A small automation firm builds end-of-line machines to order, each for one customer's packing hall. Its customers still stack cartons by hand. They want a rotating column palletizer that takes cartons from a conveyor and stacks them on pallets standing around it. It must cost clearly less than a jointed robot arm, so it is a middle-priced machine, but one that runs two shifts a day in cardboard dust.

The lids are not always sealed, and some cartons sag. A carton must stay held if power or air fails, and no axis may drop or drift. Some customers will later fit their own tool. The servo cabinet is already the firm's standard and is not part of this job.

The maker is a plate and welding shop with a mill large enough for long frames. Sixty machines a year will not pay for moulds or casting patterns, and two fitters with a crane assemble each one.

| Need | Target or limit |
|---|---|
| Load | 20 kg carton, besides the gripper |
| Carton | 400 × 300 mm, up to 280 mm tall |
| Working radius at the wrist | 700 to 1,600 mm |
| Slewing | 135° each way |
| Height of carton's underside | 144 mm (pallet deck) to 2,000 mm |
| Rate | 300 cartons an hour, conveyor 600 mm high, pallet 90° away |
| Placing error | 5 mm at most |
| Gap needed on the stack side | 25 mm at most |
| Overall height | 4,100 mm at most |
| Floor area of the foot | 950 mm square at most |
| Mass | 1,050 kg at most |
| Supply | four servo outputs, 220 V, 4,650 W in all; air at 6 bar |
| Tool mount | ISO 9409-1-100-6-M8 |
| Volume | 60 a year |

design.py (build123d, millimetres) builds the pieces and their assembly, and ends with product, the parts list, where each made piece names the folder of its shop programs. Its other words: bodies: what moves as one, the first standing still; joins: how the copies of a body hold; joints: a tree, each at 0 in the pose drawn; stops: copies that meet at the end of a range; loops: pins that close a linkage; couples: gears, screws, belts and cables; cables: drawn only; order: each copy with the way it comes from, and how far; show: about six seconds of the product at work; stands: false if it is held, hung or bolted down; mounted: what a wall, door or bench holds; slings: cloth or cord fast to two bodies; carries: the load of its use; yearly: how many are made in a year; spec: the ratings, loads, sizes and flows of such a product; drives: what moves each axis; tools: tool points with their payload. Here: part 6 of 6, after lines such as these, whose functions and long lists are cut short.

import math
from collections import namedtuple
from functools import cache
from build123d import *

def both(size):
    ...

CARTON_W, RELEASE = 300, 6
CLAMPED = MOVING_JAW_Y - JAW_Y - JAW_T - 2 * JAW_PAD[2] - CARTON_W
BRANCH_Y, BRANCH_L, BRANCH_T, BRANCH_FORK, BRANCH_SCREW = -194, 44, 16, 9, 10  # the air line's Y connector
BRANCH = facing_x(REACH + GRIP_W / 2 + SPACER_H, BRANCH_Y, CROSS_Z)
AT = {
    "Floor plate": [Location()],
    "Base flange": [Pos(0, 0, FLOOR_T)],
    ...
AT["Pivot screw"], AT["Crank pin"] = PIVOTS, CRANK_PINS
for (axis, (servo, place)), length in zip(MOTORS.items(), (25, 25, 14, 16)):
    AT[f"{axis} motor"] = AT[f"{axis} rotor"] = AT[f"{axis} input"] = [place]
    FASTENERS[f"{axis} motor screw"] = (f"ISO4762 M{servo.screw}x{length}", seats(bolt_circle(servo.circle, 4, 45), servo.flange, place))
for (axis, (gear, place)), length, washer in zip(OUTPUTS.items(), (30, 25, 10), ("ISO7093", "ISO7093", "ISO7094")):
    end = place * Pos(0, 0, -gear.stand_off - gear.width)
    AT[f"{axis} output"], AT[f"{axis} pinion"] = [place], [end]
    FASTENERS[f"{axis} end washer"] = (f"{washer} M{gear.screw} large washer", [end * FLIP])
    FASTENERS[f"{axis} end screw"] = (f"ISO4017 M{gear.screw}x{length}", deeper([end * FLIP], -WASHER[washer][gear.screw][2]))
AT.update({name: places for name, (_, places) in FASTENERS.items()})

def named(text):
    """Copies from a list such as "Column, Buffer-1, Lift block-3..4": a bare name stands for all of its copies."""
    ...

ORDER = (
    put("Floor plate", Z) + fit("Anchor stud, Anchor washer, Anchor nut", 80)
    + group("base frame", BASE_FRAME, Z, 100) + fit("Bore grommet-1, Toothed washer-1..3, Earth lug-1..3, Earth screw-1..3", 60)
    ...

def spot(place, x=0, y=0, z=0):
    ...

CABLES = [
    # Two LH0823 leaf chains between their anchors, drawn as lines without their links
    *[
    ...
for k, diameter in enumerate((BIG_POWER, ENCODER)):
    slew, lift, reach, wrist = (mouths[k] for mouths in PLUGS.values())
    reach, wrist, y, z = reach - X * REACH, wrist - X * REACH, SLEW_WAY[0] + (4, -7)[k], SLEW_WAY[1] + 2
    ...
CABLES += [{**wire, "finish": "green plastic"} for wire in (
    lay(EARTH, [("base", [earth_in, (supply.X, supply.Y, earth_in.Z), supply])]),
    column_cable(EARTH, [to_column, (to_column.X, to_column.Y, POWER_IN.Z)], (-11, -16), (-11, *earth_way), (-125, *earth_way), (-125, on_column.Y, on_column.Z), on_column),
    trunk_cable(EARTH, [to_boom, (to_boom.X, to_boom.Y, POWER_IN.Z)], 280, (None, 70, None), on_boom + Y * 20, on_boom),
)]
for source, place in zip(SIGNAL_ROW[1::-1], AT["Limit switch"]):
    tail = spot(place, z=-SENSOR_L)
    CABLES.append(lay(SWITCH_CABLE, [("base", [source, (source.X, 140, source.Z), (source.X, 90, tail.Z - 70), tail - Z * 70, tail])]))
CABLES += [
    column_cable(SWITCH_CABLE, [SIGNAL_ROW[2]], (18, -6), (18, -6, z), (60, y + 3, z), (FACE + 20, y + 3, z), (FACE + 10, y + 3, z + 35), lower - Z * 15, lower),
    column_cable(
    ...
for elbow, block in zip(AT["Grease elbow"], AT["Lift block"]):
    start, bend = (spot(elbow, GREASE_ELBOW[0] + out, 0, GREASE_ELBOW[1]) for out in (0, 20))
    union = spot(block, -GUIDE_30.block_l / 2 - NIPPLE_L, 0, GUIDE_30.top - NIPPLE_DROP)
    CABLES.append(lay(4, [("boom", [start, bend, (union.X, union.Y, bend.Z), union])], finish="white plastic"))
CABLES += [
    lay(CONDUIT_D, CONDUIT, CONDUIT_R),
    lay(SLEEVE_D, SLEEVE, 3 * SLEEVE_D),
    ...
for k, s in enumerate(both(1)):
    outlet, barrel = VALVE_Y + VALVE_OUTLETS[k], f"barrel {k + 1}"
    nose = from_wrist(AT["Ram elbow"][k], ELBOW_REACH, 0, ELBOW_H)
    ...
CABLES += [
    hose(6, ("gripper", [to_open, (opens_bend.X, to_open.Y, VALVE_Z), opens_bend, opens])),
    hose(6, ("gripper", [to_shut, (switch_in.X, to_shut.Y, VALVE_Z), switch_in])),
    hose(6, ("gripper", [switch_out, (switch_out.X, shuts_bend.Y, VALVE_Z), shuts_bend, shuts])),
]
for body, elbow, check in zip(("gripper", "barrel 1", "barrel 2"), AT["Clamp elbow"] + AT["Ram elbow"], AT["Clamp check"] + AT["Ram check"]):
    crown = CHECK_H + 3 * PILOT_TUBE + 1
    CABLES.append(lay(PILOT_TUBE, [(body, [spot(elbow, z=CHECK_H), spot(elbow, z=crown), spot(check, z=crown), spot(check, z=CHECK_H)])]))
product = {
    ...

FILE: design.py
    # The cabinet, with controller, breakers, drives and safety relay, is left out, and so is the cell's fence. The stop button and
    # each limit switch give a stop of category 1 (IEC 60204-1): all four drives brake at peak torque, then the relay takes their
    # torque off and drops the three brakes. If the mains fail, the brakes drop at once: the reach's gives 455 N and stops the loaded
    # trolley in 45 mm; the wrist's drive shorts its motor, behind the worm. Supplies at the base:
    #   power inlet: the outputs of the four servo drives, 220 V three-phase, with their encoder and brake lines, and the protective earth
    #   signal connector: 24 V DC from the cabinet's supply, fused there at 2 A
    #   air inlet: 6 bar from the cabinet's regulator and dump valve, 8 mm tube, by the Y connector to both valves
    # Base, column and boom each have an earth screw; the trolley is earthed by the cables of its two motors.
    # Each motor has a screened 6 mm encoder cable, and a power cable for its phases, its earth and, where fitted, its 24 V brake.
    # All are robot cable, good for bends of 7.5 diameters and 180 degrees of twist a metre:
    #   slew   drive 1 and brake output 1 (0.9 A), 7.5 A, 22 A peak, 4 x 2.5 + 2 x 0.5 mm2, 13 mm
    #   lift   drive 2 and brake output 2 (0.9 A), 9 A, 27 A peak, 4 x 2.5 + 2 x 0.5 mm2, 13 mm
    #   reach  drive 3 and brake output 3 (0.3 A), 2.8 A, 8.4 A peak, 4 x 0.5 + 2 x 0.25 mm2, 7 mm
    #   wrist  drive 4, 4.8 A, 14 A peak, 4 x 0.75 mm2, 7 mm
    # Each drive guards its motor against overload by current and by the winding's thermistor, and holds it to its reducer's peak torque.
    # Limit switches: inputs 1 and 2 (slew), 3 and 4 (lift), 5 (reach, in series), 4 mm cables with 24 V, 0 V and signal.
    # A 6 mm cable of 12 x 0.14 mm2 is plugged into the junction board, and a second one leads from there through the conduit to the
    # distributor's M12 plug. From its ports 3 mm leads run to
    #   outputs 1 to 4: hook shut, hook open, clamp shut, clamp open, 0.125 A each, two at a time
    #   inputs 6 to 11: carton seen, hook open, hook shut, clamp empty, clamp released, clamp pressure
    # The robot lifts only with pressure on a clamp that is not empty, travels only with the hook shut, and lands only with it open.
    # The stop button also cuts the coils and dumps the supply. Without power both valves centre, so jaw and hook stay where they are;
    # without air, or with a burst tube, the check valves in the cylinders' ports keep the carton held.
    "cables": CABLES,
    "order": ORDER,
    "show": [
        {"move": {"slew": -45, "lift": -640, "reach": 250, "wrist": 45}, "seconds": 1.5},
        {"move": {"clamp": CLAMPED}, "seconds": 0.5},
        {"move": {"lift": -590}, "seconds": 0.3},  # the hook needs 25 mm under the carton to swing
        {"move": {"hook": 90}, "seconds": 0.6},
        {"move": {"slew": 60, "lift": 800, "reach": 650, "wrist": -60}, "seconds": 2.6},
        {"move": {"hook": 0}, "seconds": 0.5},
        {"move": {"lift": 600}, "seconds": 0.6},
        {"move": {"clamp": CLAMPED - RELEASE}, "seconds": 0.3},
        {"move": {"lift": 950}, "seconds": 0.7},
        {"move": {"slew": 0, "lift": 0, "reach": 0, "wrist": 0, "clamp": 0}, "seconds": 1.8},
    ],
    "carries": [{"on": named("Fixed jaw, Moving jaw"), "newtons": 200}],
    "stands": False,
    "mounted": named("Floor plate, Anchor stud"),
    "spec": {
        "grams": 935000,
        "volts": 220,
        "watts": 4650,
        "mates": [["Wrist shaft-1", "PCD 100"]],
        "flows": [
            {"of": "air", "bar": 6, "in": list(start), "out": list(end), "bore": 4}
            for start, end in [[spot(AT["Air inlet"][0], z=z) for z in (12, -20)]]
            + [(spot(BRANCH, 2 - BRANCH_L / 2, 0, BRANCH_T / 2), spot(BRANCH, BRANCH_L / 2 - 2, y, BRANCH_T / 2)) for y in both(BRANCH_FORK)]
        ],
    },
}
